**Kick-off: uncrewed observation aircraft**

We fly reconnaissance under contract to armed forces, and we build and maintain our own aircraft. We need an unarmed, fixed-wing, uncrewed aircraft that works from small runways and can be repaired by our field crews. We will build 12 a year. It is a middle-priced product: cost matters, but not ahead of a lost sortie.

**Flight**
- Our permit caps take-off mass at 450 kg.
- Payload is 100 kg.
- With the usual 56 kg sensor fit it should stay up for 12 hours.
- It must take 2.5 g in flight.

**Landing**
- It must survive a sink of 2.1 m/s.
- From a touchdown at 33 m/s it must stop within 400 m on its own brakes.
- Some strips have an arresting wire, which it must be able to take at 1 g.

**Equipment it must carry**
- A 32 kg camera turret with a 350 mm ball, 470 mm tall, hung by four M6 screws on a 184 mm square. It must look all round and straight down.
- A payload electronics case, 250 x 320 x 170 mm, 19 kg.
- Two side-looking panel antennas, 2.5 kg each.
- A data-link antenna 290 mm long, which turns to follow the ground station.
- Supply is 28 V from 2 kW of generation. Engines are started from our 24 V ground carts.

**Handling**
- Hangar tents are 10 m wide.
- Our covered trailers are 2.45 m wide and 7 m long inside. The aircraft should roll in on its own wheels.
- Two people should rig it in an hour.
- It works outdoors in rain and dust, from -10 to 40 °C.

**Making it**
We have a general workshop for metal, wood and plastics, with electronics assembly. Outside suppliers cover casting, forging, moulding, composites, gears, heat treatment and coating.

## Design

**Keeping the propeller out of the picture**

The turret and the link antenna decide the layout. With a propeller in the nose, the cameras look through the disc and the exhaust runs back over them. I put the engine behind the wing, driving a pusher propeller. The tail then has to get past the propeller. A single tail boom would need a long shaft or a raised engine, so I use two booms, 1,800 mm apart. The 1,400 mm propeller clears each boom by 162 mm and the ground by 330 mm.

The turret hangs ahead of the wing in a 370 mm opening, on rubber dampers. The link antenna sits on a mast, where it looks over the engine cover. The propeller and fins stay in its view aft.

Fuel goes under the wing in a 118 litre bladder. Its middle is at x = 3,529 mm, and I estimate the laden balance point at 3,550, so burning fuel hardly changes the trim. The battery and payload electronics go in the nose to balance the engine.

**A wing that fits the trailer**

A one-piece wing will not enter the trailer. I split it 1,180 mm from the centreline, so the aircraft rolls in at 2.36 m wide with its booms on. Span is 8.55 m and area about 4.8 m². At 450 kg and 33 m/s that asks for a lift coefficient of 1.4, hence flaps to 35°.

At 2.5 g each half wing lifts 5.5 kN, about 1.8 m out. The centre spar is a 101.6 x 50.8 x 4.76 box. Bending stresses it most at the root-rib bolts, where about 7.5 kN m, net of the wing's own weight, acts on 28,000 mm³. That gives 270 MPa. I allow 0.6 of yield: 302 MPa in 7075-T6, but only 166 in 6061, so the spar is 7075.

The outer spars are tapered channels folded from 3.04 mm 7075. Their 15.5 mm bend radius is five thicknesses, because this temper cracks in tight bends. A milled tongue slides into the centre spar and bears on shims dressed to that spar's own bore, which takes up the tolerance of raw tube. Two 16 mm pins a side hold it in, and the wing's electrical plug mates as the joint closes.

**Skins for twelve aircraft a year**

There are 26 wing, tail and control-surface skins on each aircraft. Laid-up sandwich would be lighter and stiffer, but each skin needs hours of hand work and a cure in its mould. I form polycarbonate sheet instead: 2 mm on the wing, 1.3 on the tail and 1 on the control surfaces. Forming asks for open shapes, so every section splits into two half skins. Rigid foam, mostly 6 to 9 mm, backs the wing skins against buckling. The covers round the engine are PPSU, for the heat.

Inside, nearly everything is flat or straight, so it needs no tooling. Most ribs and the light frames are cut from phenolic laminate, and loaded frames from aluminium plate. Longerons and beams are aluminium stock, cut and drilled. All but one of the cross frames stand by tabs in slots in the belly, which locates them for bonding.

**Booms and tail**

I take 700 N at the tail of each boom, about 3 m behind its socket. A bought high-modulus carbon tube, 76.2 x 3.2 mm, has an EI of 100 kN m² and bends about 65 mm. The same tube in aluminium would bend nearly three times as far and let the tailplane wander. Each boom ends in a turned aluminium spigot, 69.92 mm in two 70 mm bushes set 130 mm apart. The bushes take the bending and one M8 bolt takes only the pull.

**Moving the surfaces**

Each surface has a brushless servo on a screwed hatch, working through equal 45 mm levers. At 50 m/s, with a hinge-moment coefficient of 0.3, an aileron needs 12 N m, the elevator 13 and a rudder 5. A flap at 35° and 40 m/s, with a coefficient of 0.4, needs about 8. A 20 N m servo drives flaps, ailerons and elevator, and a 10 N m one drives the rudders. The elevator would overload the smaller servo.

The nose wheel carries about 585 N on a 25 mm trail, or 750 N with full payload. At a friction of 0.7 steering needs 10 N m, or 13 with full payload, so it gets the 20 N m servo too. The throttle needs about 4 N m and gets the small one. Turret and antenna motors come inside their bought units.

**Landing and stopping**

Oleo legs on the main wheels would bring seals and pivots to maintain. I use one spring bow from axle to axle, 19.05 mm thick and 144 wide at its clamps. I put the load at a 2.1 m/s sink at 7.2 kN a wheel. Over a 515 mm lever that gives about 425 MPa, against a yield of 503 in 7075. Structural steel would store only a sixth of the energy before yielding. The cut edges are ground, rounded and crack-tested before rolling, since a notch there would start a crack. The nose leg holds a bought air and oil spring with 85 mm of stroke.

Each brake presses with 1,500 N at 77 mm. With pad friction at 0.35 that is 81 N m, or about 1 kN from both wheels, and a stop in roughly 240 m. The 245 kJ would warm the 0.9 kg discs by 300 K, or about 230 K if drag takes nearly a quarter.

For the wire, a hook in 9.53 mm wear steel drops 44° onto the runway under a damped gas spring. At 1 g it pulls 4.4 kN. Its brackets bolt through the belly to a keel cleated to two frames, so the belly panel does not bend.

**Power, cooling and wiring**

I buy a 55 kW liquid-cooled twin-rotor engine with its own reduction gear. It hangs on four rubber mounts in a welded steel truss, and wide washers hold it if the rubber fails. Side scoops feed the radiators: 0.9 m³/s warmed by 35 K carries off 38 kW.

The 2 kW generator feeds a 28 V bus with 22 fused branches. Paired relays keep one failed relay coil or stop-button lead from cutting the drives or the ignition. Looms run in rubber combs along both fuselage walls and part at plugs where the wings, booms and tail come off.

**Building and servicing**

The frames go onto the belly first, then the longerons and landing gear. The tank goes in before the deck frame and sides are bonded on. Turret, avionics and engine follow. The wings and tail are closed in jigs, with their servos reachable by hatch. The centre wing bolts down, the booms plug in, the tail's fittings are bonded into them, and the outer wings are pinned on. Outer covers and propeller come last. Screwed deck hatches open the payload bay and nose.

**Check against the brief**

- **Take-off mass, 450 kg:** met by limiting fuel. I budgeted 301 kg dry with the 56 kg fit, but my piece-by-piece sum is about 345, or 430 with a full tank and no balance weights yet. Formed skins and metal spars are the price.
- **Payload, 100 kg:** met in the mass budget only, with 61 kg left for fuel. The 44 kg beyond the usual fit bolts to four M6 rivet nuts in the payload tray's bearers, and the tray is to be load-tested. There it moves the balance point about 64 mm forward. Whether the elevator can still trim and flare the aircraft has to be worked out.
- **12 hours:** to be tested. A mean 387 kg at a lift-to-drag ratio of 11 and 38 m/s needs about 19 kW with propeller losses and generator. That burns 6.7 kg/h, so 85 kg lasts about 12.7 hours, with little reserve.
- **2.5 g:** missed at the boom sockets' welds, and the rest is to be tested. In bending, the centre spar passes on paper at 270 MPa, but the booms' twist and fatigue at its bolt holes have to be worked out. The outer spars, estimated at 266, need a load test, and so do the boom sockets. Under washers alone, the spar wall there would see about 445 MPa at full tail load, below yield but above my working limit. So a 15.9 mm plate as high as the spar lies under each socket's bolts and takes their pull, about 13 kN each, to the spar's flanges. I estimate 80 MPa in the plate, against 166 allowed. The sockets' welds miss their limit: about 90 MPa, against 69 (0.6 of the 115 that welding leaves 6061). They must be heat-treated again or thickened.
- **2.1 m/s sink:** to be tested. Away from its lugs, the bow is within yield on paper. Their 2 mm corners lie where bending is greatest, so that notch has to be worked out and eased first; then a drop test must prove it, the axles and the nose leg.
- **Stop in 400 m, and 1 g on the wire:** to be tested. Under load the hook rises towards its pivot, 476 mm up, but the propeller's tips pass at 330. The wire's path has to be worked out first, and the hook moved if they meet.
- **Turret view:** met straight down, missed all round. The fixed wheels and legs block part of the low view, and level aft the propeller's tips pass 60 mm below the ball's centre. Heavier, retracting legs would clear all but the propeller: do you want them, or will you turn the aircraft to look?
- **Other equipment:** met for room, with the electronics in the nose, the panel antennas in side blisters and the link antenna turning in its radome. The link's range aft, past propeller and fins, is to be tested.
- **28 V, 2 kW:** met at the generator. The regulator limits the bus to 60 A, or 1.68 kW, against 53 A of listed load.
- **24 V start:** met, through a ground socket and geared starter. Beside the engine, its lead would be pulled 0.6 m ahead of the running propeller. So the socket sits ahead of the wing, 2 m from the propeller, and its longer leads lose about 0.7 V. There it is 0.4 m from the fuel filler, so the cart must be unplugged before fuelling starts and stay so until the filler is closed.
- **Tent and trailer:** met, at 8.55 m span, and 2.36 m wide by 5.95 m long without the outer wings, whose stowage has to be worked out. Until the nose ballast is worked out, it rolls in only with its payload in.
- **Rigging in an hour:** to be tested.
- **Weather:** to be tested. Petrol crazes polycarbonate, so the skin round the filler needs watching and a fuel-proof guard, which isn't in the model yet.
- **Cost:** not costed; that has to come before release.
- **Small runways and field repair:** not shown. The stall speed, the take-off run and a repair for bonded skins have to be worked out.

Three more weak spots remain. Safety from flutter is missed: the surfaces have no mass balances and rely on their geared servos. Balance weights have to be worked out, with their arms and the room for them ahead of the hinges. A flutter calculation and vibration test must follow before the first flight; weight at the tail shifts the balance. The fans cool the engine for taxiing, not for long full-power runs on the ground; their time limit at 40 °C has to be measured. With all payload out, the aircraft would sit back on its tail. A padded trestle comes with each one, and goes under both booms just ahead of the fins before unloading. To roll empty it also needs ballast bolted into the nose, at least 10 kg. Its mass and bolting points have to be worked out for wings off, an empty tank and the balance weights at the tail; until then, the aircraft rolls only with its payload in.

The model that follows has no balance weights, ballast, trestle or filler guard. I won't release it until all four are in, the sockets' welds are put right, the bow's notch, the wire's path, the balance with full payload and the cost are worked out, and you have answered on the legs.

design.py (build123d, millimetres) builds the pieces and their assembly, and ends with product, the parts list, where each made piece names the folder of its shop programs. Its other words: bodies: what moves as one, the first standing still; joins: how the copies of a body hold; joints: a tree, each at 0 in the pose drawn; stops: copies that meet at the end of a range; loops: pins that close a linkage; rolls: how it runs on the floor; cables: drawn only; order: each copy with the way it comes from, and how far; show: about six seconds of the product at work; along: threaded on before the wire is fixed; carries: the load of its use; yearly: how many are made in a year; spec: the ratings, loads, sizes and flows of such a product; drives: what moves each axis; tools: tool points with their payload; balances: it walks, flies, swims or balances. Part 1 of 6:

FILE: design.py
"""Twin-boom pusher observation aircraft. x runs forward from the rudders' trailing edge, y to the left wing, z up from the floor."""

import math
from collections import defaultdict, namedtuple
from contextlib import contextmanager
from functools import cache

from build123d import *


# Cap screws are class 10.9; screws in tapped holes go in with locking compound, and the propeller's are wired

# ---------------------------------------------------------------- sizes

bond = 0.15  # glue line
seam = 0.6  # between two covers
parting = 0.09  # each half skin stops this short of its parting plane
overrun = 22  # a forming tool runs on this far past a trimmed edge
lead_in = 0.5
skin_t, tail_skin_t, light_t, radome_t, cover_t, side_t = 2, 1.3, 1, 1.4, 2.5, 3
lid_t, scoop_skirt = 2, 45
thin_t, sheet_t, plate_t, thick_t, heavy_t = 1.52, 3.04, 4.76, 6.35, 9.53  # metal stock
panel_t, rib_t, end_rib_t = 3, 5, 8  # laminate stock

# Fuselage
fus_half = 260
fus_rear, fus_front = 2420, 5500
belly_z, deck_z = 520, 1068
break_x, break_r, nose_slope = 4820, 300, 26
side_rim, side_draft, shoulder_r, chine_r = 205, 2.5, 40, 25
inner_half = fus_half - side_t - bond
floor_z = belly_z - bond  # upper face of the belly panels
belly_half, belly_joint = 232, 3932
deck_drop = side_t + 0.65  # the deck frame lies this far under the deck line
deck_frame_half, deck_frame_rear, opening_half, hatch_screw_y = 217, 3875, 168, 187
hatch_edges = (3867, 4450, 4640)  # rear edges of payload hatch, mast deck and nose hatch
firewall_x, tank_rear_x, tank_front_x, bay_x, gear_frame_x, nose_frame_x = 2700, 3110, 3930, 4470, 5010, 5440
firewall_t = 0.61
longeron_leg, angle_t, longeron_rear, lower_longeron_z = 31.75, 3.175, 2460, 580
upper_longeron_front, rail_leg, rail_t, rail_front = 4880, 25.4, 4.76, 3160
ring_frame_xs, ring_half, post_size, strut_beam_z = (3645, 3875), 209, (25.4, 15.875), 779
loom_y, loom_z, loom_slot, loom_pitch, rubber_t = 222, 680, (16, 130), 11, 6  # the looms' way along both walls
strip_w, strip_lap = 56, 24
cowl_strip_z, nose_strip_z = (565, 935), (555, 675)
tab_y, tab_w, tab_depth = 110, 40, 2.8  # the frames' tabs in the belly
cleat_w, cleat_hole, cleat_y = 25.4, 19, 239
vent_x, vent_z, vent_size, vent_rim, vent_frame = 2920, 725, (270, 195), 26, (350, 255)
scoop_z, scoop_rear, scoop_mouth = 722, 2440, 2685
radiator_x, core_size, radiator_screws, fan_r, fan_t = 2573, (205, 232), (100, 132), 100, 20  # behind the scoops
coolant_hose_d = 24  # 16 bore
nose_plate_at, nose_plate_size, pull_run = (5350, 650), (100, 55), 125
bracket_at, bracket_pitch, bracket_legs, bracket_h, socket_y = (4030, 992), (60, 35), (88.9, 63.5), 62, 212  # the wing's plugs, behind four screws in each side
blister_x, blister_z, blister_h, end_r = 4620, 680, 86, 7
lid_size, lid_r, lid_drop, lid_rim = (540, 180), 82, 24, 24
bulge_x, bulge_z = 2345, 850
exhaust_x, exhaust_z, exhaust_y, exhaust_d, tailpipe_ys = 2110, 900, 178, 36, (152, 240)
shield_size, shield_t, shield_hole, shield_screws = (112, 88), 0.61, 56, (43, 30)
payload_tray_z, tray_lip, bearer_y, payload_nut_x, rivet_nut_d = 702, 30, 125, 150, 9
master_x, master_level, master_size, master_screw = 5230, -2, (70, 44, 50), 27  # the battery's switch, in the left side and in line with its lead
receiver_x, battery_z = 5268, 600  # both ride in the nose, for balance

# Flowing covers. plan: (x, half width); top and bottom: (x, height, corner across, corner up)
Hull = namedtuple("Hull", "plan top bottom rim lean", defaults=(None, None, 0, 0))
cowl_rear, wing_te, wing_z = 2000, 3180, 948
cowl_plan = [(cowl_rear, 128), (2070, 184), (2170, 230), (2260, 252.3), (2300, 254.4), (2380, 258.7), (fus_rear, 260.8)]
lower_cowl = Hull(cowl_plan, bottom=[(cowl_rear, 775, 100, 110), (2070, 682, 130, 150), (2190, 592, 125, 140), (2310, 544, 75, 85), (fus_rear, 519, 27, 27)], rim=wing_z)
hump = Hull([*cowl_plan[:4], (2380, 258.7), (2480, 260.9), (wing_te, 260.9)],
            top=[(cowl_rear, 1190, 104, 130), (2070, 1268, 155, 215), (2170, 1310, 198, 275), (2370, 1313, 222, 285), (2615, 1246, 208, 222), (2900, 1142, 140, 132), (wing_te, 1070, 42, 42)], rim=wing_z, lean=2.6)
nose_tip, nose_z = 5830, 590
nose_cap = Hull([(fus_front, 260.9), (5530, 260), (5620, 240), (5720, 186), (5795, 108), (nose_tip, 44)],
                top=[(fus_front, 736, 42, 46), (5620, 684, 90, 60), (5720, 648, 110, 48), (5795, 620, 80, 28), (nose_tip, 605, 32, 13)],
                bottom=[(fus_front, 518, 27, 27), (5620, 526, 70, 40), (5720, 541, 105, 42), (5795, 561, 80, 27), (nose_tip, 575, 32, 13)])
blister = Hull([(0, 440), (45, 385), (blister_h, 285)], top=[(0, 131, 170, 140), (45, 113, 140, 125), (blister_h, 76, 100, 98)], bottom=[(0, -131, 70, 70), (45, -128, 85, 85), (blister_h, -122, 95, 92)])
scoop = Hull([(scoop_rear, 126), (scoop_mouth, 126)], top=[(scoop_rear, 3, 14, 14), (2520, 44, 14, 14), (scoop_mouth, 90, 14, 14)], lean=3)
bulge_h = 28
bulge = Hull([(0, 62), (16, 50), (bulge_h, 24)], top=[(0, 40, 56, 37), (16, 32, 45, 29), (bulge_h, 14, 21, 12)], bottom=[(0, -40, 56, 37), (16, -32, 45, 29), (bulge_h, -14, 21, 12)])
pod_length, pod_z, pod_plate_t = 125, 11, 12
pod = Hull([(0, 41), (30, 38.8), (80, 32), (pod_length, 16)], top=[(0, 378, 38, 125), (30, 373, 36, 122), (80, 348, 29, 110), (pod_length, 290, 13, 70)],
           bottom=[(0, -12, 38, 245), (30, -9.7, 36, 240), (80, -4, 29, 215), (pod_length, 20, 13, 150)])

# Mast and radome: (radius, height above the radome's widest line)
mast_x, mast_d, tube_t, mast_top = 4545, 76.2, 1.6, 1470
radome_z, radome_r = 1576, 206
funnel_line = [(39.7, -239), (41.8, -209), (47, -184), (70, -149), (118, -103), (169, -59), (197, -33), (205.1, -14), (radome_r, 0)]
dome_line = [(radome_r, 0), (205.1, 14), (197, 42), (169, 62), (104, 73), (50, 76), (20, 76)]
band_w, band_t, band_gap = 26, 5, 0.95
foot_d, foot_t, foot_spigot, foot_circle = 130, 8, 60, 106

# Wing; lengths along the chord run forward from the trailing edge
half_span, wing_joint = 4275, 1180
root_chord, tip_chord, te_sweep = 690, 370, 70
panel_span = half_span - wing_joint - pod_length - 15
incidence, dihedral, joint_gap = 3.5, 1, 3
wing_camber, wing_aft_load, wing_flat_from = 0.3, 0.2, 0.25  # section
spar_aft, spar_w, spar_h, spar_wall = 408, 50.8, 101.6, 4.76  # centre spar
spar_z = skin_t + bond + spar_h / 2
tongue_w, tongue_h, tongue_in, tongue_out, tongue_web, tongue_tip_h = 39.6, 89.2, 230, 270, 8, 56
shim_size, shim_t, shim_ys = (26, 32), 1.21, (25, 214)
pin_d, pin_ys = 16, (50, 190)  # wing pins, from the joint inward
outer_spar_tip, spar_flanges, spar_bend_r = 174, (38, 30), 15.5  # flanges: at the root and at the tip
tongue_screws = (22, 52, 205, 235)
rear_spar_x, rear_spar_w, rear_spar_h = 165, 22.225, 44.45
centre_rear_spar_x, centre_rear_spar_w = 175, 25.4
shroud_x = 143  # the outer skins end here
wing_bolt_y, centre_rib_y, nose_rib_ys, outer_nose_rib_ys = 236, 570, (325, 750), (500, 1050, 1600, 2300)
liner_t, thin_liner_t, nose_liner_end, rib_lane = 9, 6, 0.91, (202, 26)  # foam behind the skins, at its edges; the leads' way through the outer ribs
root_rib_y, root_rib_t, root_lane_x, spar_bolt_z, head_way_d = 283, 20, 358, 39.5, 14
lane_x, lane_z, plug_x, plug_d, drag_pin_x, drag_pin_z = 372, 52, 330, 24, 225, 30
entries = {"wing": (371, 203), "boom": (345, 194)}  # where the wing and boom looms enter the wing
fairing_half, fairing_top, root_fillet, fillet_ys = 257, 1066, 30, (230, 272)
flap_start, flap_span, aileron_span, surface_gap = 12, 1290, 1630, 8
surface_ribs = {"Flap": (190,), "Aileron": (245, 650), "Elevator": (215, 430, 640), "Rudder": (160,)}  # each way from the horn

# Booms and tail
boom_y, boom_d, boom_wall, boom_rear, boom_front = 900, 76.2, 3.175, 160, 3480
sleeve_d, sleeve_t, sleeve_rear, sleeve_front = 82.55, 2.8, 3270, 3535
socket_bush_xs, socket_bush_length, spigot_seat, spigot_bore, spigot_lap, collar_t = (3400, 3270), 40, 70, 57.15, 130, 6
fitting_length, fitting_lap, fitting_bore, fitting_mouth, mouth_length = 175, 80, 63.5, 69, 150
tube_rear, tube_front, boom_bolt_x = boom_rear + fitting_length, sleeve_rear - collar_t - 2, socket_bush_xs[0] + socket_bush_length / 2
boom_z = wing_z + skin_t + bond + sleeve_d / 2
socket_plate_t, socket_bolt_y, cheek_t, cheek_lane_d = 15.875, 27, 7.94, 23
crush_tube_d, crush_tube_t, crush_hole = 11.112, 1.3, 11.2  # spacers that let a bolt clamp a hollow section
slot_nose = (125, 282)  # where the upper skin closes over the socket
cone_length, cone_spigot, cone_bore, cone_floor = 60, 17, 50, -18
tail_chord, tail_flank, tail_flat_from, tail_edge_x = 390, 0.095, 0.36, 142
tailplane_half, fin_y, fin_cant, fin_below, fin_above, rudder_top = 858, 969, 9, 195, 625, 436
tail_spar_x, tail_spar_w, tail_spar_h, tail_rear_spar_x, tail_spar_t = 281, 19.05, 38.1, 152, 1.6
block_t, block_h, block_length, saddle_h, saddle_reach, tail_lane_x = 25, 22, 80, 56, 79, 250
block_screws, saddle_screw, tailplane_rib_ys, fin_rib_y = (35, 65), 18, (-240, -440, -640, 400, 620), -80
block_xs = (tail_rear_spar_x + tail_spar_w + bond + block_t / 2, tail_spar_x + tail_spar_w + bond + block_t / 2)
fin_lamp = (300, 230)

# Controls. hinge: ahead of the trailing edge; nose: radius; reach: from hinge to servo; case: wide, long, thick
Gear = namedtuple("Gear", "name hinge nose reach servo case rated peak")
wing_gear = Gear("Wing", 125, 19.5, 125, "Wing", (70, 130, 30), 20, 32)
tail_gear = Gear("Tail", 130, 130 * tail_flank, 84, "Tail", (52, 100, 24), 10, 16)
elevator_gear = Gear(*tail_gear[:4], *wing_gear[4:])  # the elevator needs the wing's servo
arm_length, arm_y, drive_square, square_play, servo_gap = 45, 4, 10, 0.04, 3
horn_slot, hinge_slot, slot_depth, hinge_spread = 30, 12, 22, 0.3
torque_tube_d, torque_tube_t, bush_d, bush_flange, bush_flange_t = 12.7, 1.2, 16, 20, 1.2
bracket_tab, bracket_foot, bracket_screws, eye_r, bend_r = (32, 70), 42, (16, 33), 11.5, 4
bracket_x = rear_spar_x + rear_spar_w / 2 - 2 - wing_gear.hinge
rod_end_w, rod_end_reach, shoulder_length, hatch_rim, end_play = 9, 20, 10, 10, 0.3
bearer_section, bearer_length, hatch_screw_x, hatch_lap = (25.4, 12.7, 1.6), 78, 27, 16  # angles that tie a servo's hatch to two ribs
case_y, bearer_reach = arm_y + plate_t + servo_gap, 12 + bearer_section[2]
rudder_span = rudder_top + fin_below - sheet_t - 2 * (bush_flange_t + end_play)
rudder_tube_length = rudder_top + fin_below + sheet_t
elevator_span = 2 * (tailplane_half - sheet_t - bush_flange_t - end_play)

# Landing gear
main_x, half_track, tyre_d, tyre_w, rim_d = 3325, 700, 320, 96, 101.6
axle_z, axle_d, hub_half, hub_face, hub_bore, hub_recess, tie_circle = tyre_d / 2, 20, 40, 30, 36, 86, 64
bearing_d, bearing_w, spacer_d = 42, 15, 26  # taper roller bearing 32004
bearing_span = 2 * (hub_face - bearing_w)
wheel_shim_d, wheel_shim_t = 28, 0.5  # DIN 988; picked on fitting, so that the clamped cones leave the wheel 0.03 to 0.08 of end float
spacer_length = bearing_span - wheel_shim_t
disc_d, disc_t, disc_bore, disc_offset, pad_offset = 170, 6.35, 48, 65, 90
brake_gap, piston_at, piston_d, piston_length = 0.4, 77, 14, 10
bow_t, bow_w, bow_knee_w, bow_toe_w, bow_r, bow_angle, bow_pad, bow_toe = 19.05, 144, 128, 96, 155, 42, 115, 42
clamp_y, clamp_pitch, clamp_w, clamp_t, bow_play = 185, 170, 32, 14, 1
cushion = 5  # a rubber pad, as squeezed
clamp_depth = bow_t + 2 * cushion
beam_w, beam_h, beam_half = 203.2, 38.1, 203
strut_d, strut_offset, strut_bush_d, strut_flange_t, block_zs, strut_block_t, block_screw_y = 46, 32, 51, 3, (530, 720), 30, 36
slider_d, cartridge_d, nose_stroke, strut_foot, cartridge_top, cartridge_bolt_z = 30, 38, 85, 470, 625, 612
strut_x = gear_frame_x + thick_t + strut_offset
crown_z, crown_h, fork_half, trail, steering_square = 338, 36, 60, 25, 14
hook_x, hook_length, hook_drop, hook_stop_r, throat_drop, throat_r, hook_toe = 3020, 600, 44, 30, 28, 18, 55
hook_z = 476  # let down, its sole is 1 above the runway
hook_legs, hook_bracket_length, latch_bracket_length, hook_screw_y, hook_gap, hook_bore = (38.1, 57.15), 100, 70, 24, 10.2, 11.3
keel_w, latch_reach, latch_d, latch_stroke, latch_case = 76.2, 250, 8, 11, (26, 45)
spring_eyes, spring_y = ((hook_x - latch_reach, 498), (hook_x - 90, hook_z)), -23  # the gas spring's ends, on the bracket and on the arm

# Power plant
engine_x, engine_z, prop_z, prop_x, prop_d, prop_hub_t, prop_circle = 2500, 850, 1030, 1975, 1400, 80, 101.6
ear_offset, isolator_t, ring_r, mount_foot, mount_tube_d, node_gap = 95, 25, 135, 150, 19.05, 20
ring_w, pad_size, tube_foot, foot_bolt = 44, 74, (132, 156), 170
plenum_z, throttle_x, throttle_h = 175, -185, 30
lug_d, lug_h, starter_at, starter_screw, ground_socket_at = 13, 12, (-284, 80, 90), 42, (3985, 850)  # the socket is ahead of the wing, away from the propeller
spinner_line = [(0, 0), (12, 0), (28, 8), (50, 32), (68, 64), (79, 94), (81, 108), (81.2, 120)]  # (radius, depth from the tip)
spinner_t, spinner_lap, crush_t, crush_d = 0.91, 3, 7.94, 161.8

# Equipment
turret_x, turret_z, turret_r, turret_opening, turret_bolt, damper_t = 4190, 390, 175, 370, 92, 20
mount_holes = {"Damper": 13, "Isolator": 22}
avionics_x, avionics_size, avionics_t = 4805, (300, 310), 2.28
board_size, board_t, board_pitch, standoff_h, board_at = (198, 128), 2.4, (188, 118), 10, (-45, 62)
avionics_bolts = (135, 141)
port_pitch, port_y, socket_pitch, socket_h = 15, 54, 21, 10
drive_ports = ("left wing", "left boom", "elevator", "hook", "left brake", "right wing", "right boom", "right brake", "throttle", "positioner", "steering")
plain_ports = ("left lamps", "right lamps", "ignition", "pump", "right fan", "left fan", "turret", "receiver", "computer", "radio", "inertial")
ports = {name: ((k - 5 + row / 4) * port_pitch, row * port_y) for row, names in ((1, drive_ports), (-1, plain_ports)) for k, name in enumerate(names)}  # plugs on the power board
ports.update({"generator": (-88, 0), "battery": (88, 0), "stop": (0, -14)})
brake_way, vent_way, latch_way = (3450, 217), (3090, 70), (hook_x - latch_reach, 80)  # through the belly
whip_way, grommet_wall = 28, 4  # through the positioner
mast_play = 0.4  # a side, between the positioner and the raw tube
yoke_z, yoke_t, yoke_screw = 70, 6, 55
# Through the firewall: y, z and the diameter of hose or lead
firewall_ways = {"left fan": (96, 745, 4), "right fan": (-96, 745, 4), "ground feed": (187, 878, 7), "ground return": (187, 902, 7),
                 "generator": (30, 850, 8), "fuel": (-30, 756, 10), "oil": (-68, 778, 6), "ignition": (0, 950, 6), "throttle": (-45, 965, 4)}
tank_floor_z = floor_z + bond + beam_h + bond
bladder_half, bladder_top, filler_x, vent_z_out, tank_liner_h = 207, 940, 3770, 930, 340

# Bought units: long, wide, high
unit_sizes = {"Flight computer": (130, 110, 70), "Radio": (130, 110, 60), "Inertial unit": (80, 80, 60), "Battery": (370, 86, 175), "Regulator": (160, 120, 70),
              "Oil tank": (160, 120, 150), "Fuel pump": (120, 70, 70), "Receiver": (250, 320, 170), "Side antenna": (400, 100, 55), "Radiator": (234, 278, 44)}
unit_sockets = {"Flight computer": 5, "Radio": 5, "Inertial unit": 3, "Battery": 1, "Regulator": 2, "Oil tank": 2, "Fuel pump": 3, "Receiver": 3, "Side antenna": 0}
unit_inset, unit_foot = 12, 28

# Threads: pitch and clearance hole
threads = {3: (0.5, 3.4), 4: (0.7, 4.5), 5: (0.8, 5.5), 6: (1, 6.6), 8: (1.25, 9), 10: (1.5, 11), 12: (1.75, 13), 16: (2, 17)}

# ---------------------------------------------------------------- shapes that several pieces share


def sin(angle):
    return math.sin(math.radians(angle))


def cos(angle):
    return math.cos(math.radians(angle))


def tan(angle):
    return math.tan(math.radians(angle))


def spline(points):
    return Edge.make_spline([Vector(p) for p in points], parameters=list(range(len(points))))


def closed(*runs):
    """A wire through runs of points: each run is a spline or a single corner, and straight lines join them."""
    runs = [[Vector(p) for p in run] for run in runs]
    edges = []
    for run, following in zip(runs, runs[1:] + runs[:1]):
        if len(run) > 1:
            edges.append(spline(run))
        if (following[0] - run[-1]).length > 1e-6:
            edges.append(Edge.make_line(run[-1], following[0]))
    return Wire(edges)


def upward(wire):
    face = Face(wire)
    return face if face.normal_at().Z > 0 else -face


def between(x=(-9000, 9000), y=(-9000, 9000), z=(-9000, 9000)):
    """The room between trim lines."""
    low, high = zip(sorted(x), sorted(y), sorted(z))
    return Solid.make_box(*(b - a for a, b in zip(low, high)), Plane(low))


def blend(rows, x):
    """The sizes at x on smooth curves through the rows, which never overshoot and run on straight past the ends."""
    rates = [[(v - u) / (b[0] - a[0]) for u, v in zip(a[1:], b[1:])] for a, b in zip(rows, rows[1:])]
    slopes = [rates[0], *([2 * p * q / (p + q) if p * q > 0 else 0 for p, q in zip(a, b)] for a, b in zip(rates, rates[1:])), rates[-1]]
    if not rows[0][0] < x < rows[-1][0]:
        end = 0 if x <= rows[0][0] else -1
        return [v + s * (x - rows[end][0]) for v, s in zip(rows[end][1:], slopes[end])]
    k = max(i for i, row in enumerate(rows) if row[0] < x)
    h = rows[k + 1][0] - rows[k][0]
    t = (x - rows[k][0]) / h
    return [(1 + 2 * t) * (1 - t) ** 2 * a + t * (1 - t) ** 2 * h * p + t * t * (3 - 2 * t) * b + t * t * (t - 1) * h * q
            for a, b, p, q in zip(rows[k][1:], rows[k + 1][1:], slopes[k], slopes[k + 1])]


def hull_point(hull, x, way, angle, inset=0.0):
    """A point of the left upper (way 1) or lower (way -1) corner of a cover, from its side (0) to its top (90), and the outward normal."""
    def outer(x, angle):
        (half,), (edge, across, up) = blend(hull.plan, x), blend(hull.top if way > 0 else hull.bottom, x)
        z = edge - way * up * (1 - sin(angle))
        return Vector(x, half - across * (1 - cos(angle)) - tan(hull.lean) * (z - hull.rim), z)

    normal = (outer(x, angle + 0.1) - outer(x, angle - 0.1)).cross(outer(x + 0.1, angle) - outer(x - 0.1, angle)).normalized() * way
    return outer(x, angle) - Vector(0, normal.Y, normal.Z) * (inset / (1 - normal.X ** 2)), normal


def hull_side(hull, x, z, side):
    """The place on the upright side of a cover, z outward."""
    point, normal = hull_point(hull, x, 1 if hull.top else -1, 0)
    return Location(Plane((x, side * (point.Y - tan(hull.lean) * (z - point.Z)), z), z_dir=(normal.X, side * normal.Y, normal.Z)))


def hull_section(hull, x, inset, past=overrun):
    left = []
    for way, rows in ((-1, hull.bottom), (1, hull.top)):
        if rows:
            left.append([hull_point(hull, x, way, angle, inset)[0] for angle in range(0, 91, 10)][::way])
        else:
            point, z = hull_point(hull, x, -way, 0, inset)[0], hull.rim + way * past
            left.append([Vector(x, point.Y - tan(hull.lean) * (z - point.Z), z)])
    return closed(*left, *([Vector(p.X, -p.Y, p.Z) for p in run[::-1]] for run in left[::-1]))


def hull_body(hull, start, end, inset, past=overrun, count=26):
    """A cover's solid body, lofted through sections at even steps along its outline."""
    xs = [start + (end - start) * k / 200 for k in range(201)]
    line = [hull_point(hull, x, 1 if hull.top else -1, 45)[0] for x in xs]
    run = [0]
    for a, b in zip(line, line[1:]):
        run.append(run[-1] + (b - a).length)
    stations = [blend(list(zip(run, xs)), run[-1] * k / (count - 1))[0] for k in range(count)]
    return Solid.make_loft([hull_section(hull, x, inset, past) for x in stations])


def softened(body, r):
    """A cover's body with the edge of its flat end rounded."""
    return body.fillet(r, body.faces().sort_by(Axis.X)[-1].edges())


def inset_line(curve, turns, inset):
    """Points of a plane curve, moved to its left by inset."""
    points = []
    for t in turns:
        ahead = (curve(t + 1e-4) - curve(t - 1e-4)).normalized()
        points.append(curve(t) + Vector(-ahead.Y, ahead.X) * inset)
    return points


def flat_flank(u, slope, flat_from):
    """A round nose that runs into a straight flank; u is the share of the chord behind the leading edge."""
    return slope * (1 - u) * math.sqrt(1 - (1 - min(u / flat_from, 1)) ** 2)


sections = {"upper": lambda u: wing_camber * math.sqrt(u) * (1 - u) * (1 + wing_aft_load * u),
            "lower": lambda u: flat_flank(u, tan(incidence), wing_flat_from),
            "tail": lambda u: flat_flank(u, tail_flank, tail_flat_from)}


def foil_line(section, chord, inset, end=1.0, steps=30):
    """One side of a section from its leading edge back, as (ahead of the trailing edge, off the chord)."""
    curve = lambda t: Vector(chord * (1 - t * t), math.copysign(chord, t) * sections[section](t * t))
    return inset_line(curve, [math.sqrt(end) * k / steps for k in range(steps + 1)], inset)


def foil_runs(section, chord, inset, end=1.0):
    """The same side as a curve, or as a curved nose and the end of its straight flank."""
    whole = foil_line(section, chord, inset, end)
    return [whole] if section == "upper" else [foil_line(section, chord, inset, wing_flat_from if section == "lower" else tail_flat_from, 16), whole[-1:]]


def foil_face(upper, lower):
    return upward(closed(*(run[::-1] for run in upper[::-1]), *([(p.X, -p.Y) for p in run] for run in lower)))


def half_section(y, runs, way, skirt, shift=0):
    """The section under a half skin, with a drafted skirt past the parting plane."""
    before, edge = [p for run in runs for p in run][-2:]
    edge += (edge - before).normalized() * 8
    foot = [[edge], [Vector(edge.X - skirt, -skirt)], [Vector(runs[0][0].X + skirt * tan(5), -skirt)]]
    return closed(*([(p.X + shift, y, way * p.Y) for p in run] for run in [run for run in runs if len(run) > 1] + foot))


def panel_chord(y):
    return root_chord + (tip_chord - root_chord) * y / panel_span


def panel_te(y):
    return -te_sweep * y / panel_span


def panel_body(section, side, inset, skirt=12):
    way = 1 if section == "upper" else -1
    return Solid.make_loft([half_section(side * y, foil_runs(section, panel_chord(y), inset), way, skirt, panel_te(y) * cos(incidence)) for y in (-skirt, panel_span + skirt)], ruled=True)


def prism_body(runs, way, start, end, skirt=12):
    return Solid.extrude(Face(half_section(start - skirt, runs, way, skirt)), (0, end - start + 2 * skirt, 0))


def root_line(inset, u):
    """The upper section, the share u of the way in along its root fillet, which dwindles as the wing comes near the deck."""
    points, share, slope = [], u * u * (3 - 2 * u), 6 * u * (1 - u) / (fillet_ys[1] - fillet_ys[0])
    for point, outside in zip(foil_line("upper", root_chord, 0), foil_line("upper", root_chord, -1)):
        gap = fairing_top - wing_z - point.rotate(Axis.Z, incidence).Y
        rise = root_fillet * gap / (gap + 1.3 * root_fillet)
        points.append(point + (outside - point) * (rise * share - inset * math.hypot(1, rise * slope)))
    return points


def centre_body(section, inset, skirt=12):
    """The centre wing's half; its upper skin rises to the deck between the fuselage's sides."""
    runs = foil_runs(section, root_chord, inset)
    if section == "lower":
        return prism_body(runs, -1, -wing_joint, wing_joint, skirt)
    half = [*((fillet_ys[0] + (fillet_ys[1] - fillet_ys[0]) * k / 6, [root_line(inset, 1 - k / 6)]) for k in range(7)), (wing_joint + skirt, runs)]
    body = Solid.make_loft([half_section(side * y, line, 1, skirt) for side in (-1, 1) for y, line in half[::side]], ruled=True)
    with BuildPart() as deck:
        with BuildSketch(Plane.YZ.offset(-60)) as shoulders:
            low, high = -skirt - 20, fairing_top - wing_z - inset
            halves = [fairing_half - inset - tan(side_draft) * z for z in (low, high)]
            Polygon((-halves[0], low), (halves[0], low), (halves[1], high), (-halves[1], high), align=None)
            fillet(shoulders.vertices().group_by(Axis.Y)[-1], shoulder_r - inset)
        extrude(amount=root_chord + 140)
    return (body + (deck.part.rotate(Axis.Y, incidence) & between(x=(-skirt / 2, root_chord + skirt / 2), z=(2 - skirt, 500)))).solid()


def surface_line(gear, inset):
    """One side of a control surface about its hinge: a round nose and a straight flank."""
    r, flank = gear.nose - inset, math.degrees(math.atan(gear.nose / gear.hinge))
    corner = Vector(-r * sin(flank), r * cos(flank))
    return [Vector(r, 0), Vector(r * cos(45), r * sin(45)), corner, corner + Vector(-cos(flank), -sin(flank)) * gear.hinge]


def surface_body(gear, span, inset, skirt=12):
    nose, middle, corner, edge = surface_line(gear, inset)
    edge += (edge - corner).normalized() * 8
    with BuildPart() as body:
        with BuildSketch(Plane.XZ):
            with BuildLine():
                ThreePointArc(nose, middle, corner)
                Polyline(corner, edge, (edge.X - skirt, -skirt), (nose.X + skirt * tan(5), -skirt), nose)
            make_face()
        extrude(amount=span / 2 + skirt, both=True)
    return body.part


def wing_outline(chord, end=0.93):
    """The room inside the wing skins, with the flat underside on the x axis."""
    return foil_face(*(foil_runs(section, chord, skin_t + bond, end) for section in ("upper", "lower"))).rotate(Axis.Z, incidence)


def wing_roof(chord, x):
    """The height of that room, x ahead of the trailing edge."""
    line = [p.rotate(Axis.Z, incidence) for p in foil_line("upper", chord, skin_t + bond)[:5:-1]]
    return blend([(p.X, p.Y) for p in line], x)[0]


def tail_outline():
    runs = foil_runs("tail", tail_chord, tail_skin_t + bond, 0.92)
    return foil_face(runs, runs)


def roof(x):
    return deck_z - max(x - break_x, 0) * tan(nose_slope)


def side_body(side, inset, skirt=12):
    """The body under a side shell: a flat side whose edges turn in to the deck and the belly."""
    grow, rear, front = skirt * tan(side_draft) - inset, fus_rear - 4 * overrun - inset, fus_front + 4 * overrun + inset
    top, bottom, knee = deck_z + grow, belly_z - grow, break_x + grow * tan(nose_slope / 2)
    with BuildPart() as body:
        with BuildSketch(Plane.XZ.offset(skirt - side_rim)) as profile:
            Polygon((rear, bottom), (front, bottom), (front, top - (front - knee) * tan(nose_slope)), (knee, top), (rear, top), align=None)
            fillet(profile.vertices().sort_by_distance((knee, top))[0], break_r + grow)
        extrude(amount=fus_half - inset - side_rim + skirt, dir=(0, 1, 0), taper=side_draft)
        rim = lambda: [e for e in body.faces().sort_by(Axis.Y)[-1].edges() if rear + 20 < e.center().X < front - 20]
        fillet([e for e in rim() if e.center().Z > belly_z + 50], shoulder_r - inset)
        fillet([e for e in rim() if e.center().Z < belly_z + 15], chine_r - inset)
    return body.part if side > 0 else body.part.mirror(Plane.XZ)


def radome_body(line, inset, skirt=10):
    """The body under the funnel or the dome, turned from its line."""
    rows = [(k, *point) for k, point in enumerate(line)]
    points = inset_line(lambda t: Vector(*blend(rows, t)), [k / 4 for k in range(4 * len(line) - 3)], inset)
    start = points[0] - (points[1] - points[0]).normalized() * skirt
    end = points[-1] + (points[-1] - points[-2]).normalized() * skirt
    runs = [(0, start.Y)], [start], points, [end], [(0, end.Y)]
    return Solid.revolve(Plane.XZ * Face(closed(*runs)), 360, Axis.Z)


Bend = namedtuple("Bend", "start end angle radius")  # what lies right of start-to-end folds, up if the angle is positive


def k_factor(radius, t):
    return 0.38 if radius <= t else 0.43 if radius <= 3 * t else 0.5


def allowance(angle, radius, t):
    return math.radians(abs(angle)) * (radius + k_factor(radius, t) * t)


def developed(legs, angles, radius, t):
    """Where the bend lines and the far edge lie in the flat, for legs measured to the corners of the underside."""
    marks, run = [], 0
    for leg, angle in zip(legs, angles):
        setback, arc = (radius + t * (angle > 0)) * tan(abs(angle) / 2), allowance(angle, radius, t)
        marks.append(run + leg - setback + arc / 2)
        run = marks[-1] + arc / 2 - setback
    return [*marks, run + legs[-1]]


def across(x, angle, radius, half):
    """A bend across the flat at x; the side away from the origin folds."""
    way = math.copysign(half, x)
    return Bend((x, -way), (x, way), angle, radius)


def folded(flat, t, bends):
    """A flat blank folded along its bends, the outermost first."""
    part = Solid.extrude(flat.face(), (0, 0, t))
    for start, end, angle, radius in bends:
        along = (Vector(end) - Vector(start)).normalized()
        out, arc = along.cross(Vector(0, 0, 1)), allowance(angle, radius, t)
        root = Vector(start) - out * arc / 2
        axis = Axis(root + Vector(0, 0, t + radius if angle > 0 else -radius), along * -math.copysign(1, angle))
        line, reach = Plane(root, x_dir=along, z_dir=out), (-1, (Vector(end) - Vector(start)).length + 1)
        fixed, moved = part - line * between(x=reach, z=(0, 9000)), (part & line * between(x=reach, z=(arc, 9000))).solids()
        cuts = [f for f in fixed.faces() if all(abs((Vector(v) - root).dot(out)) < 1e-4 for v in f.vertices())]
        part = fixed.fuse(*(Solid.revolve(f, abs(angle), axis) for f in cuts), *(s.translate(out * -arc).rotate(axis, abs(angle)) for s in moved)).clean().solid()
    return part


# ---------------------------------------------------------------- where each copy stands, how it goes in and what fastens it
# A screw's holes are entered here for every piece that it passes, as they are match-drilled; the pieces below take them from this table.

UP, DOWN, FORE, AFT, PORT = Vector(0, 0, 1), Vector(0, 0, -1), Vector(1, 0, 0), Vector(-1, 0, 0), Vector(0, 1, 0)
SIDES = {1: "Left", -1: "Right"}
FLIP = Rot(180, 0, 0)
Bore = namedtuple("Bore", "at way d depth kind")  # in the piece's coordinates; kind: clear, ream, tap or blind (tapped)
spots, holes, windows = defaultdict(list), defaultdict(list), defaultdict(list)
place, steps_of, body_of = {}, {}, {}
bodies, joins, joints, stops, loops, drives, tyres, order = defaultdict(list, frame=[]), [], [], [], [], [], [], []
open_steps = [order]


def facing(point, z, x=None):
    return Location(Plane(point, x_dir=x, z_dir=z))


def framed(point, x, y):
    return facing(point, Vector(x).cross(Vector(y)), x)


def crosswise(x):
    """A plate across the aircraft, drawn in y and z."""
    return facing((x, 0, 0), FORE, PORT)


def lengthwise(y, t, x=0):
    """A plate along the aircraft, drawn in x and z, with its middle at y."""
    return facing((x, y + t / 2, 0), -PORT, FORE)


def spot(at, *point):
    return (at * Pos(*point)).position


def toward(at, way):
    return spot(at, *way) - at.position


def corners(x, y):
    return [(a * x, b * y) for a in (-1, 1) for b in (-1, 1)]


def piece_of(copy):
    return copy.rpartition("-")[0]


def move(name, way, travel):
    return {"put": [name], "path": way} if isinstance(way, list) else {"put": [name], "from": way, "travel": travel}


def way_out(way, travel, then):
    return [way * travel, *then] if then else way


def put(piece, at, way=UP, travel=700, glue=(), body="frame", join="glue", along_with=None, after=None):
    """Adds a copy and its step in the order of assembly."""
    spots[piece].append(at)
    copy = f"{piece}-{len(spots[piece])}"
    place[copy], body_of[copy] = at, body
    bodies[body].append(copy)
    joins.extend([copy, other, join] for other in glue)
    step = move(copy, way, travel)
    if along_with:
        steps_of[along_with][1]["put"].append(copy)
    elif after:
        steps, earlier = steps_of[after]
        steps.insert(steps.index(earlier) + 1, step)
    else:
        open_steps[-1].append(step)
        steps_of[copy] = open_steps[-1], step
    return copy


@contextmanager
def group(name, way, travel=700):
    """What is put in here is built aside, and then comes in as one."""
    open_steps.append([])
    yield
    steps = open_steps.pop()
    open_steps[-1] += [{"group": name, "steps": steps}, move("@" + name, way, travel)]


def bore(copy, at, d, depth, kind="clear", start=-3):
    """Enters a hole that runs against the z of at, from start to depth."""
    own = place[copy].inverse() * at
    new = Bore(spot(own, 0, 0, -start), toward(own, DOWN), d, depth - start, kind)
    middle = lambda hole: hole.at + hole.way * hole.depth / 2
    if all((middle(old) - middle(new)).length > 3 or old.d != d for old in holes[piece_of(copy)]):
        holes[piece_of(copy)].append(new)


def window(copy, at, long, wide, r):
    """Enters a routed opening, seen along the piece's z."""
    own = place[copy].inverse() * at
    ahead = toward(own, FORE)
    windows[piece_of(copy)].append((own.position.X, own.position.Y, long * math.hypot(ahead.X, ahead.Y), wide, r, math.degrees(math.atan2(ahead.Y, ahead.X))))


def screw(head, d, length, at, through, grip, into=None, blind=False, nut=None, washer=0, travel=None, then=()):
    """A screw whose head bears at at: through some copies, and into a tapped one or a nut that lies grip deep. then is its further way out of a tight place."""
    pitch, clear = threads[d]
    out, body = toward(at, UP), body_of[into or through[0]]
    for copy in through:
        bore(copy, at, clear, grip + 3)
    if washer:
        put(f"Washer M{d}", at, out, 20, body=body)
    if blind:
        bore(into, at, d, math.ceil(length - washer - grip + 2 * pitch) + grip, "blind", grip)
    elif into:
        bore(into, at, d, length - washer + 7, "tap", grip - 2)
    if nut == "Anchor nut":
        put(f"{nut} M{d}", at * Pos(0, 0, -grip - 0.05) * FLIP, -out, 15, through[-1:], body, after=through[-1])
    travel = travel or length + 5
    copy = put(f"{head} M{d}x{length}", at * Pos(0, 0, washer), way_out(out, travel, then), travel, body=body)
    if nut == "Locknut":
        put(f"{nut} M{d}", at * Pos(0, 0, -grip) * FLIP, way_out(-out, length - grip + 3, then), length - grip + 3, body=body)
    return copy


def cover_screw(at, through, grip, **hold):
    return screw("Button screw", 4, next(length for length in (8, 10, 12, 16) if length >= grip + 5.4), at, through, grip, **hold)


def cleat(at, base, base_t, frame, frame_t, outside=False):
    """An angle in the corner between a rail and a frame, bolted to both; x of at runs along the rail and y up the frame."""
    inward = [] if outside else [PORT * -math.copysign(100, at.position.Y)]
    copy = put("Cleat", at, way_out(toward(at, FORE), 40, inward), 40)
    length = lambda t: next(length for length in (16, 20, 25) if length >= angle_t + t + 8)
    if outside:  # the head lies on the belly
        screw("Cap screw", 6, length(base_t), at * facing((cleat_hole, -base_t, 0), -PORT), [*base, copy], base_t + angle_t, nut="Locknut")
        screw("Cap screw", 6, length(frame_t), at * facing((angle_t, cleat_hole, 0), FORE), [copy, *frame], frame_t + angle_t, nut="Locknut")
    else:
        screw("Cap screw", 6, length(base_t), at * facing((cleat_hole, angle_t, 0), PORT), [copy, *base], base_t + angle_t, nut="Locknut", then=inward)
        screw("Cap screw", 6, length(frame_t), at * facing((-frame_t, cleat_hole, 0), AFT), [*frame, copy], frame_t + angle_t, nut="Locknut", then=inward)


def rubber_half(piece, at, base):
    """Half of a rubber mount, with its pilot in a plate."""
    bore(base, at, mount_holes[piece], 10)
    return put(piece, at, toward(at, UP), 30)


def mount_bolt(d, length, at, grip, into, then=()):
    """The bolt through both halves of a mount. Its washer is wider than the plate's hole, so the load stays caught if the rubber fails."""
    put(f"Wide washer M{d}", at, toward(at, UP), 20)
    screw("Cap screw", d, length, at * Pos(0, 0, d / 4), [], grip + d / 4, into, blind=True, then=then)


def plug_pair(at, wall, then=()):
    """A socket that is sealed into a wall, z outward, and the plug that is screwed onto it."""
    bore(wall, at, 14.5, 8)
    socket = put("Panel socket", at, way_out(toward(at, UP), 12, then), 12, [wall])
    return socket, put("Lead plug", at, way_out(toward(at, UP), 12, then), 12)


def hinge(name, on, at, axis, **more):
    joints.append({"name": name, "type": "hinge", "on": on, "moves": name, "at": at, "axis": axis, **more})


def drive(name, by, rated, peak, speed):
    drives.append({"joint": name, "by": by, "rated": rated, "peak": peak, "speed": speed})


def unit(name, at, base, t, way=UP, travel=700):
    """A bought unit that stands on a panel and is screwed from behind it."""
    copy, (long, wide, _) = put(name, at, way, travel), unit_sizes[name]
    for x, y in corners(long / 2 - unit_inset, wide / 2 - unit_inset):
        screw("Button screw", 5, 12, at * Pos(x, y, -t) * FLIP, [base], t, copy, blind=True)
    return copy


def footed_unit(name, at, base, t, way, travel=700):
    """A bought unit that is screwed down by the feet at its ends."""
    copy, (long, wide, _) = put(name, at, way, travel), unit_sizes[name]
    for x, y in corners(long / 2 + unit_foot / 2, wide / 2 - unit_inset):
        screw("Cap screw", 6, 20, at * Pos(x, y, 8), [copy, base], 8 + t, nut="Anchor nut")
    return copy


def arm_on(piece, pivot, shaft, body, d=5):
    """An arm on the square of a shaft, under a screw and a wide washer. z of pivot runs into the arm, x along it."""
    out = toward(pivot, DOWN)
    arm = put(piece, pivot, out, 15, body=body)
    put(f"Wide washer M{d}", pivot * FLIP, out, 10, body=body)
    screw("Cap screw", d, 2 * d, pivot * FLIP * Pos(0, 0, d / 4), [], d / 4 + end_play, shaft, blind=True)
    return arm


def servo(name, gear, pivot, case_at, way):
    """A servo with its arm; x of case_at points to the face that it is screwed by."""
    case = put(f"{gear.servo} servo", case_at, way, 100)
    output = put("Servo output" if gear.case == wing_gear.case else "Small servo output", pivot, body=f"{name} servo", along_with=case)
    hinge(f"{name} servo", "frame", pivot.position, toward(pivot, UP))
    return case, output, arm_on("Servo arm", pivot, output, f"{name} servo")


def servo_screws(gear, case, base, t, length):
    wide, long, thick = gear.case
    for y, z in corners(wide / 2 - 8, long / 2 - 12):
        screw("Button screw", 4, length, place[case] * facing((thick / 2 + t, y, long / 2 + z), FORE), [base], t, case, blind=True)


def pushrod(name, gear, *levers):
    """A rod with two rod ends, from a servo's arm to the lever that it works: each lever is (copy, pivot)."""
    out, body = toward(levers[0][1], DOWN), f"{name} rod"
    eyes = [spot(pivot, arm_length, 0, -shoulder_length / 2) for _, pivot in levers]
    along = (eyes[1] - eyes[0]).normalized()
    with group(body, out, 15):
        rod = put(f"{gear.name} pushrod", facing((eyes[0] + eyes[1]) / 2, along, out), body=body)
        for eye, way in zip(eyes, (along, -along)):
            put("Rod end", facing(eye, out, way), -way, 30, body=body)
            bore(rod, facing(eye + way * rod_end_reach, -way), 6, 15, "blind", 0)
    for lever, pivot in levers:
        put("Shoulder screw", pivot * Pos(arm_length, 0, 0) * FLIP, out, 22, body=body_of[lever])
        bore(lever, pivot * Pos(arm_length, 0, 0) * FLIP, 5, plate_t + 3, "tap")
        put("Jam nut M5", pivot * Pos(arm_length, 0, plate_t), -out, 7, body=body_of[lever])
    hinge(body, f"{name} servo", eyes[0], out)
    loops.append({"between": [body, name], "at": eyes[1], "axis": out})


def surface_frame(gear, flank):
    """flank lies on the flat face under the hinge, z into the wing; the surface is drawn about its hinge."""
    return flank * Pos(0, 0, gear.nose) * Rot(0, -math.degrees(math.atan(gear.nose / gear.hinge)), 0)


def horn_pivot(gear, flank, hand):
    return flank * facing((0, hand * arm_y, gear.nose), PORT * hand, DOWN)


def control_surface(name, kind, gear, span, flank, hand):
    """Two skins on ribs, with a horn in the middle; flaps and ailerons carry their tube and hinge brackets with them."""
    at, along, up = surface_frame(gear, flank), toward(flank, PORT), toward(surface_frame(gear, flank), UP)
    tube = [put(f"{kind} tube", at * facing((0, 0, 0), PORT, FORE), body=name)] if gear is wing_gear else []
    skin = [] if tube else [put(f"{kind} skin", at * FLIP, body=name)]
    slide = lambda y: dict(way=along * math.copysign(1, y), travel=span) if tube else dict(way=up, travel=100)
    ribs = [put(f"{gear.name} horn", at * lengthwise(hand * (arm_y + plate_t / 2), plate_t), glue=tube + skin, body=name, **slide(1))]
    brackets = []
    rib = lambda y: put(f"{gear.name} surface rib", at * lengthwise(y, rib_t), glue=tube + skin, body=name, **slide(y))
    for end in (-1, 1):
        ribs += [rib(end * y) for y in surface_ribs[kind] if y < hinge_spread * span]
        if tube:
            y = end * hinge_spread * span
            ribs.append(rib(y - end * (sheet_t / 2 + bush_flange_t + end_play + rib_t / 2)))
            with group(f"{name} hinge {len(brackets) + 1}", **slide(y)):
                brackets.append(put("Hinge bracket", flank * lengthwise(y, sheet_t)))
                put("Hinge bush", at * facing((0, y - end * sheet_t / 2, 0), PORT * end), along * -end, 20, brackets[-1:], join="press")
        ribs += [rib(end * y) for y in (*surface_ribs[kind], (span - rib_t) / 2) if y >= hinge_spread * span]
    skin = skin or [put(f"{kind} skin", at * FLIP, -up, 150, ribs, name)]
    put(f"{kind} skin", at, up, 150, ribs + skin, name)
    return ribs, brackets


def servo_window(gear):
    """Middle and length of the opening that passes a servo with its arm and its connector."""
    return (case_y + gear.case[1] + 2) / 2, case_y + gear.case[1] + 14


def hatch_ys(gear, beyond=0):
    """Where the hatch's two rows of screws lie along the span, from the horn."""
    middle, length = servo_window(gear)
    return [middle + way * (length / 2 + hatch_lap + beyond) for way in (-1, 1)]


def servo_rib_ys(gear):
    return hatch_ys(gear, bearer_reach + bond + rib_t / 2)


def hatch_bearers(gear, flank, hand, skin_thick, ribs, way):
    """An angle on each of the two ribs beside a servo; the hatch is screwed to them through the skin."""
    return [put("Hatch bearer", flank * framed((gear.reach, hand * y, skin_thick + bond), PORT * hand * inward, UP), toward(flank, way), 100, [rib])
            for y, inward, rib in zip(hatch_ys(gear, bearer_reach), (1, -1), ribs)]


def control_drive(name, gear, flank, hand, skin, skin_thick, bearers, horn, limits, speed):
    """The servo on its hatch, under a window in the skin, and the rod to the horn."""
    wide, long, thick = gear.case
    down, at = toward(flank, DOWN), flank * facing((gear.reach, 0, 0), UP, FORE * hand)
    pivot = at * facing((0, arm_y, thick / 2), PORT, DOWN)
    with group(f"{name} drive", down, 120):
        case, output, arm = servo(name, gear, pivot, pivot * Pos(0, 0, case_y - arm_y), -down)
        hatch = put(f"{gear.servo} servo hatch", at * Pos(0, 0, -sheet_t), down, 100)
        servo_screws(gear, case, hatch, sheet_t, 10)
    middle, length = servo_window(gear)
    window(skin, at * Pos(0, middle, 0), wide + 4, length, 5)
    window(skin, flank * Pos(0, hand * (arm_y + plate_t / 2), 0), 2 * (gear.nose + 8), 10, 4)  # the horn swings into this notch
    for y, bearer in zip(hatch_ys(gear), bearers):
        joins.append([bearer, skin, "glue"])
        for x in (-hatch_screw_x, hatch_screw_x):
            cover_screw(at * Pos(x, y, -sheet_t) * FLIP, [hatch, skin, bearer], sheet_t + skin_thick + bond + bearer_section[2], nut="Anchor nut")
    pushrod(name, gear, (arm, pivot), (horn, horn_pivot(gear, flank, hand)))
    hinge(name, "frame", spot(flank, 0, 0, gear.nose), toward(flank, -PORT), range=limits)
    drive(name, [case, output], gear.rated, gear.peak, speed)
    return case


def shimmed_spacer(at, travel, carrier):
    """A shim ring and a spacer, one after the other along the z of at."""
    put("Wheel shim", at, toward(at, UP), travel, body=carrier)
    put("Wheel spacer", at * Pos(0, 0, wheel_shim_t + spacer_length / 2), toward(at, UP), travel, body=carrier)


def wheel(name, at, carrier, braked):
    """Split hub on a pilot ring, tyre and two taper roller bearings back to back; z of at points outboard."""
    out = toward(at, UP)
    hubs = []
    for half, way in ((at * FLIP, -out), (at, out)):
        if hubs:
            tyres.append([name, put("Tyre", at, out, 150, hubs, name, "press")])  # its air seats the beads on the rim
            put("Hub pilot", at, out, 100, hubs, name)
            shimmed_spacer(at * Pos(0, 0, -bearing_span / 2), 100, carrier)
        hubs.append(put("Hub half", half, way, 150, body=name))
        seat = half * Pos(0, 0, hub_face - bearing_w)
        ring = put("Bearing outer ring", seat, way, 50, hubs[-1:], name, "press")
        put("Bearing inner ring", seat, body=carrier, along_with=ring)
    stack = [put("Disc carrier", at * Pos(0, 0, -disc_offset), -out, 60, body=name), put("Brake disc", at * Pos(0, 0, -disc_offset - disc_t), -out, 60, body=name)] if braked else []
    depth = disc_offset + disc_t if braked else hub_face
    for angle in (0, 120, 240):
        bolt = at * Rot(0, 0, angle) * Pos(tie_circle / 2, 0, -depth) * FLIP
        put(f"Cap screw M6x{110 if braked else 70}", bolt, -out, 120, body=name)
        bore(hubs[1], at * Rot(0, 0, angle) * Pos(tie_circle / 2, 0, hub_face), threads[6][1], hub_face + 3)
        if braked:
            bore(stack[0], bolt * Pos(0, 0, -disc_t), threads[6][1], disc_offset - hub_face + 3)
        put("Locknut M6", bolt * Pos(0, 0, -depth - hub_face) * FLIP, out, 25, body=name)
    hinge(name, carrier, at.position, PORT)
    return stack


# Fuselage: the frames stand by their tabs in the belly's slots; then the longerons, cleated to the frames that carry engine and nose leg
belly = [put("Rear belly", Pos(0, 0, floor_z - panel_t))]
belly.append(put("Front belly", Pos(0, 0, floor_z - panel_t), glue=belly))
beam = put("Gear beam", framed((main_x, 0, belly_z), FORE, UP), glue=belly[:1])
ring_frames = []
for way in (-1, 1):  # two of the frames round the tank carry the wheels' load from the beam into the longerons
    face = main_x + way * (beam_w / 2 + bond + plate_t)
    ring_frames.append(put("Ring frame", crosswise(face - plate_t * (way > 0)), glue=[belly[0], beam]))
    for y in (-140, -95, 95, 140):
        screw("Cap screw", 6, 20, facing((face, y, belly_z + 21), FORE * way), [ring_frames[-1], beam], 2 * plate_t + bond, nut="Locknut")
ring_frames += [put("Ring frame", crosswise(x), glue=belly[:1]) for x in ring_frame_xs]
keel_ends = (firewall_x + thick_t, tank_rear_x)
hook_doubler = put("Hook doubler", framed((sum(keel_ends) / 2, 0, belly_z), PORT, UP), glue=belly[:1])
engine_frame = put("Engine frame", crosswise(firewall_x), glue=belly[:1])
firewall = put("Firewall", crosswise(firewall_x - bond - firewall_t), AFT, 200, [engine_frame])
for y, z, d in firewall_ways.values():
    put("Lead grommet", place[firewall] * Pos(y, z, 0), AFT, 30, [firewall], join="snap")
tank_frames = [put("Rear tank frame", crosswise(tank_rear_x), glue=belly[:1]), put("Front tank frame", crosswise(tank_front_x), glue=belly)]
bay_frame, gear_frame, nose_frame = (put(name, crosswise(x), glue=belly[1:]) for name, x in (("Bay frame", bay_x), ("Gear frame", gear_frame_x), ("Nose frame", nose_frame_x)))
with group("payload tray", UP):
    payload_tray = put("Payload tray", Pos((tank_front_x + rib_t + bay_x) / 2, 0, payload_tray_z), glue=[tank_frames[1], bay_frame])
    for side in SIDES:
        bearer = put("Tray bearer", place[payload_tray] * framed((0, side * bearer_y, sheet_t + bond + beam_h / 2), PORT, UP), glue=[payload_tray])
        for x in (-payload_nut_x, payload_nut_x):  # for payload beyond the usual fit
            at = place[payload_tray] * Pos(x, side * bearer_y, sheet_t + bond + beam_h)
            put("Rivet nut M6", at, UP, 30, [bearer], join="press")
            bore(bearer, at, rivet_nut_d, 3)
frames = [engine_frame, *tank_frames, *ring_frames, bay_frame, gear_frame, nose_frame]
frame_slots = [(place[frame].position.X, t) for frame, t in zip(frames, (thick_t, rib_t, 0, *[plate_t] * 4, rib_t, thick_t, plate_t)) if t]
for x, way, frame, t in ((keel_ends[0], FORE, [engine_frame, firewall], thick_t + bond + firewall_t), (keel_ends[1], AFT, tank_frames[:1], rib_t)):
    cleat(framed((x, 0, belly_z + plate_t), way, UP), [belly[0], hook_doubler], plate_t + bond + panel_t, frame, t, outside=True)
for frame in frames[1:]:
    for side in SIDES:
        put("Loom comb", place[frame] * Pos(side * loom_y, loom_z, -0.5), FORE, 20, [frame], join="press")
wing_bolt_xs = (centre_rear_spar_x + centre_rear_spar_w / 2, spar_aft + spar_w / 2)
post_length, wing_posts = wing_z - angle_t - lower_longeron_z - 0.05, {}
longerons, rails, sides, strips, radiators, socket_brackets = {}, {}, {}, {}, {}, {}
socket_x = bracket_at[0] - bracket_pitch[0] / 2 - 16

for side, hand in SIDES.items():
    inward = PORT * -side
    with group(f"{hand.lower()} lower longeron", -inward, 200):
        lower = put("Lower longeron", framed(((longeron_rear + nose_frame_x + plate_t) / 2, side * inner_half, lower_longeron_z), inward, DOWN), glue=frames)
        for x in wing_bolt_xs:  # a post under each wing bolt ties the two longerons together
            at = facing((wing_te + x, side * (inner_half - angle_t - 0.3 - post_size[0] / 2), lower_longeron_z + post_length / 2), UP, inward)
            wing_posts[side, x] = put("Wing post", at, UP, 100)
            screw("Cap screw", 8, 20, facing((wing_te + x, side * wing_bolt_y, lower_longeron_z - angle_t), DOWN), [lower], angle_t, wing_posts[side, x], blind=True)
    upper = put(f"{hand} upper longeron", framed(((longeron_rear + upper_longeron_front) / 2, side * inner_half, wing_z), inward, DOWN), -inward, 200, frames[:-2])
    longerons[side] = [upper, lower]
    rails[side] = put("Hump rail", framed(((longeron_rear + rail_front) / 2, side * inner_half, wing_z + bond), inward, UP), -inward, 200, [upper])
    for z, way, base, t in ((lower_longeron_z, UP, [lower], angle_t), (wing_z - angle_t, DOWN, [upper, rails[side]], angle_t + bond + rail_t)):
        cleat(framed((firewall_x + thick_t, side * cleat_y, z), FORE, way), base, t, [engine_frame, firewall], thick_t + bond + firewall_t)
    cleat(framed((gear_frame_x + thick_t, side * cleat_y, lower_longeron_z), FORE, UP), [lower], angle_t, [gear_frame], thick_t)
belly_out = floor_z - panel_t

# Main gear: a spring bow that rocks between rubber pads in two saddle clamps; its lugs keep it from sliding sideways
bow_z, calipers = belly_out - cushion, {}
for side in SIDES:
    put("Bow pad", Pos(main_x, side * clamp_y, belly_out - rubber_t), DOWN, 50, belly[:1])
bow = put("Gear bow", framed((main_x, 0, bow_z), PORT, FORE), DOWN, 400)
for side, hand in SIDES.items():
    clamp_at = framed((main_x, side * clamp_y - clamp_w / 2, belly_out), FORE, DOWN)
    with group(f"{hand.lower()} clamp", DOWN, 100):
        clamp = put("Saddle clamp", clamp_at)
        put("Bow pad", Pos(main_x, side * clamp_y, belly_out - clamp_depth), UP, 50, [clamp])
    for x in (-clamp_pitch / 2, clamp_pitch / 2):
        screw("Cap screw", 10, 65, facing((main_x + x, side * clamp_y, belly_out - clamp_depth - clamp_t), DOWN), [clamp, belly[0], beam], belly_z + plate_t - belly_out + clamp_depth + clamp_t, nut="Anchor nut")
    out, at = PORT * side, facing((main_x, side * half_track, axle_z), PORT * side, FORE)
    put("Main axle", at, out, 200, [bow], join="press")
    bore(bow, at * Pos(0, 0, -pad_offset), axle_d, bow_t + 3, "ream")
    put("Axle washer", at * Pos(0, 0, -pad_offset - bow_t) * FLIP, -out, 40)
    put("Locknut M16", at * Pos(0, 0, -pad_offset - bow_t - plate_t) * FLIP, -out, 40)
    with group(f"{hand.lower()} wheel", out, 200):
        _, disc = wheel(f"{hand.lower()} wheel", at, "frame", True)
    put("Axle washer", at * Pos(0, 0, hub_face), out, 40)
    put("Locknut M16", at * Pos(0, 0, hub_face + plate_t), out, 40)
    calipers[side] = put("Brake caliper", at * Pos(0, 0, -pad_offset), FORE, 200)
    name = f"{hand.lower()} brake"
    piston = put("Brake piston", at * Pos(piston_at, 0, -disc_offset - disc_t - brake_gap), body=name, along_with=calipers[side])
    joints.append({"name": name, "type": "slide", "on": "frame", "moves": name, "at": place[piston].position, "axis": out, "range": [0, brake_gap]})
    stops += [{"joint": name, "at": 0, "between": [piston, calipers[side]]}, {"joint": name, "at": brake_gap, "between": [piston, disc]}]
    drive(name, [calipers[side], piston], 1500, 2500, 2)
    for y in (-22, 22):
        screw("Cap screw", 6, 30, at * Pos(36, y, -pad_offset - bow_t) * FLIP, [bow], bow_t, calipers[side])

# Nose gear: the strut turns in two bushes, and holds an air and oil spring whose keyed slider carries the fork
blocks = []
for z, way in zip(block_zs, (DOWN, UP)):
    with group(f"strut bearing {len(blocks) + 1}", [FORE * 60, UP * 700]):
        blocks.append(put("Strut block", Pos(strut_x, 0, z)))
        put("Strut bush", facing((strut_x, 0, z + strut_block_t * (way is UP)), -way), way, 50, blocks[-1:], join="press")
    for y in (-block_screw_y, block_screw_y):
        screw("Cap screw", 8, 25, facing((gear_frame_x, y, z + strut_block_t / 2), AFT), [gear_frame], thick_t, blocks[-1], blind=True)
strut_top = block_zs[1] + strut_block_t + strut_flange_t + end_play
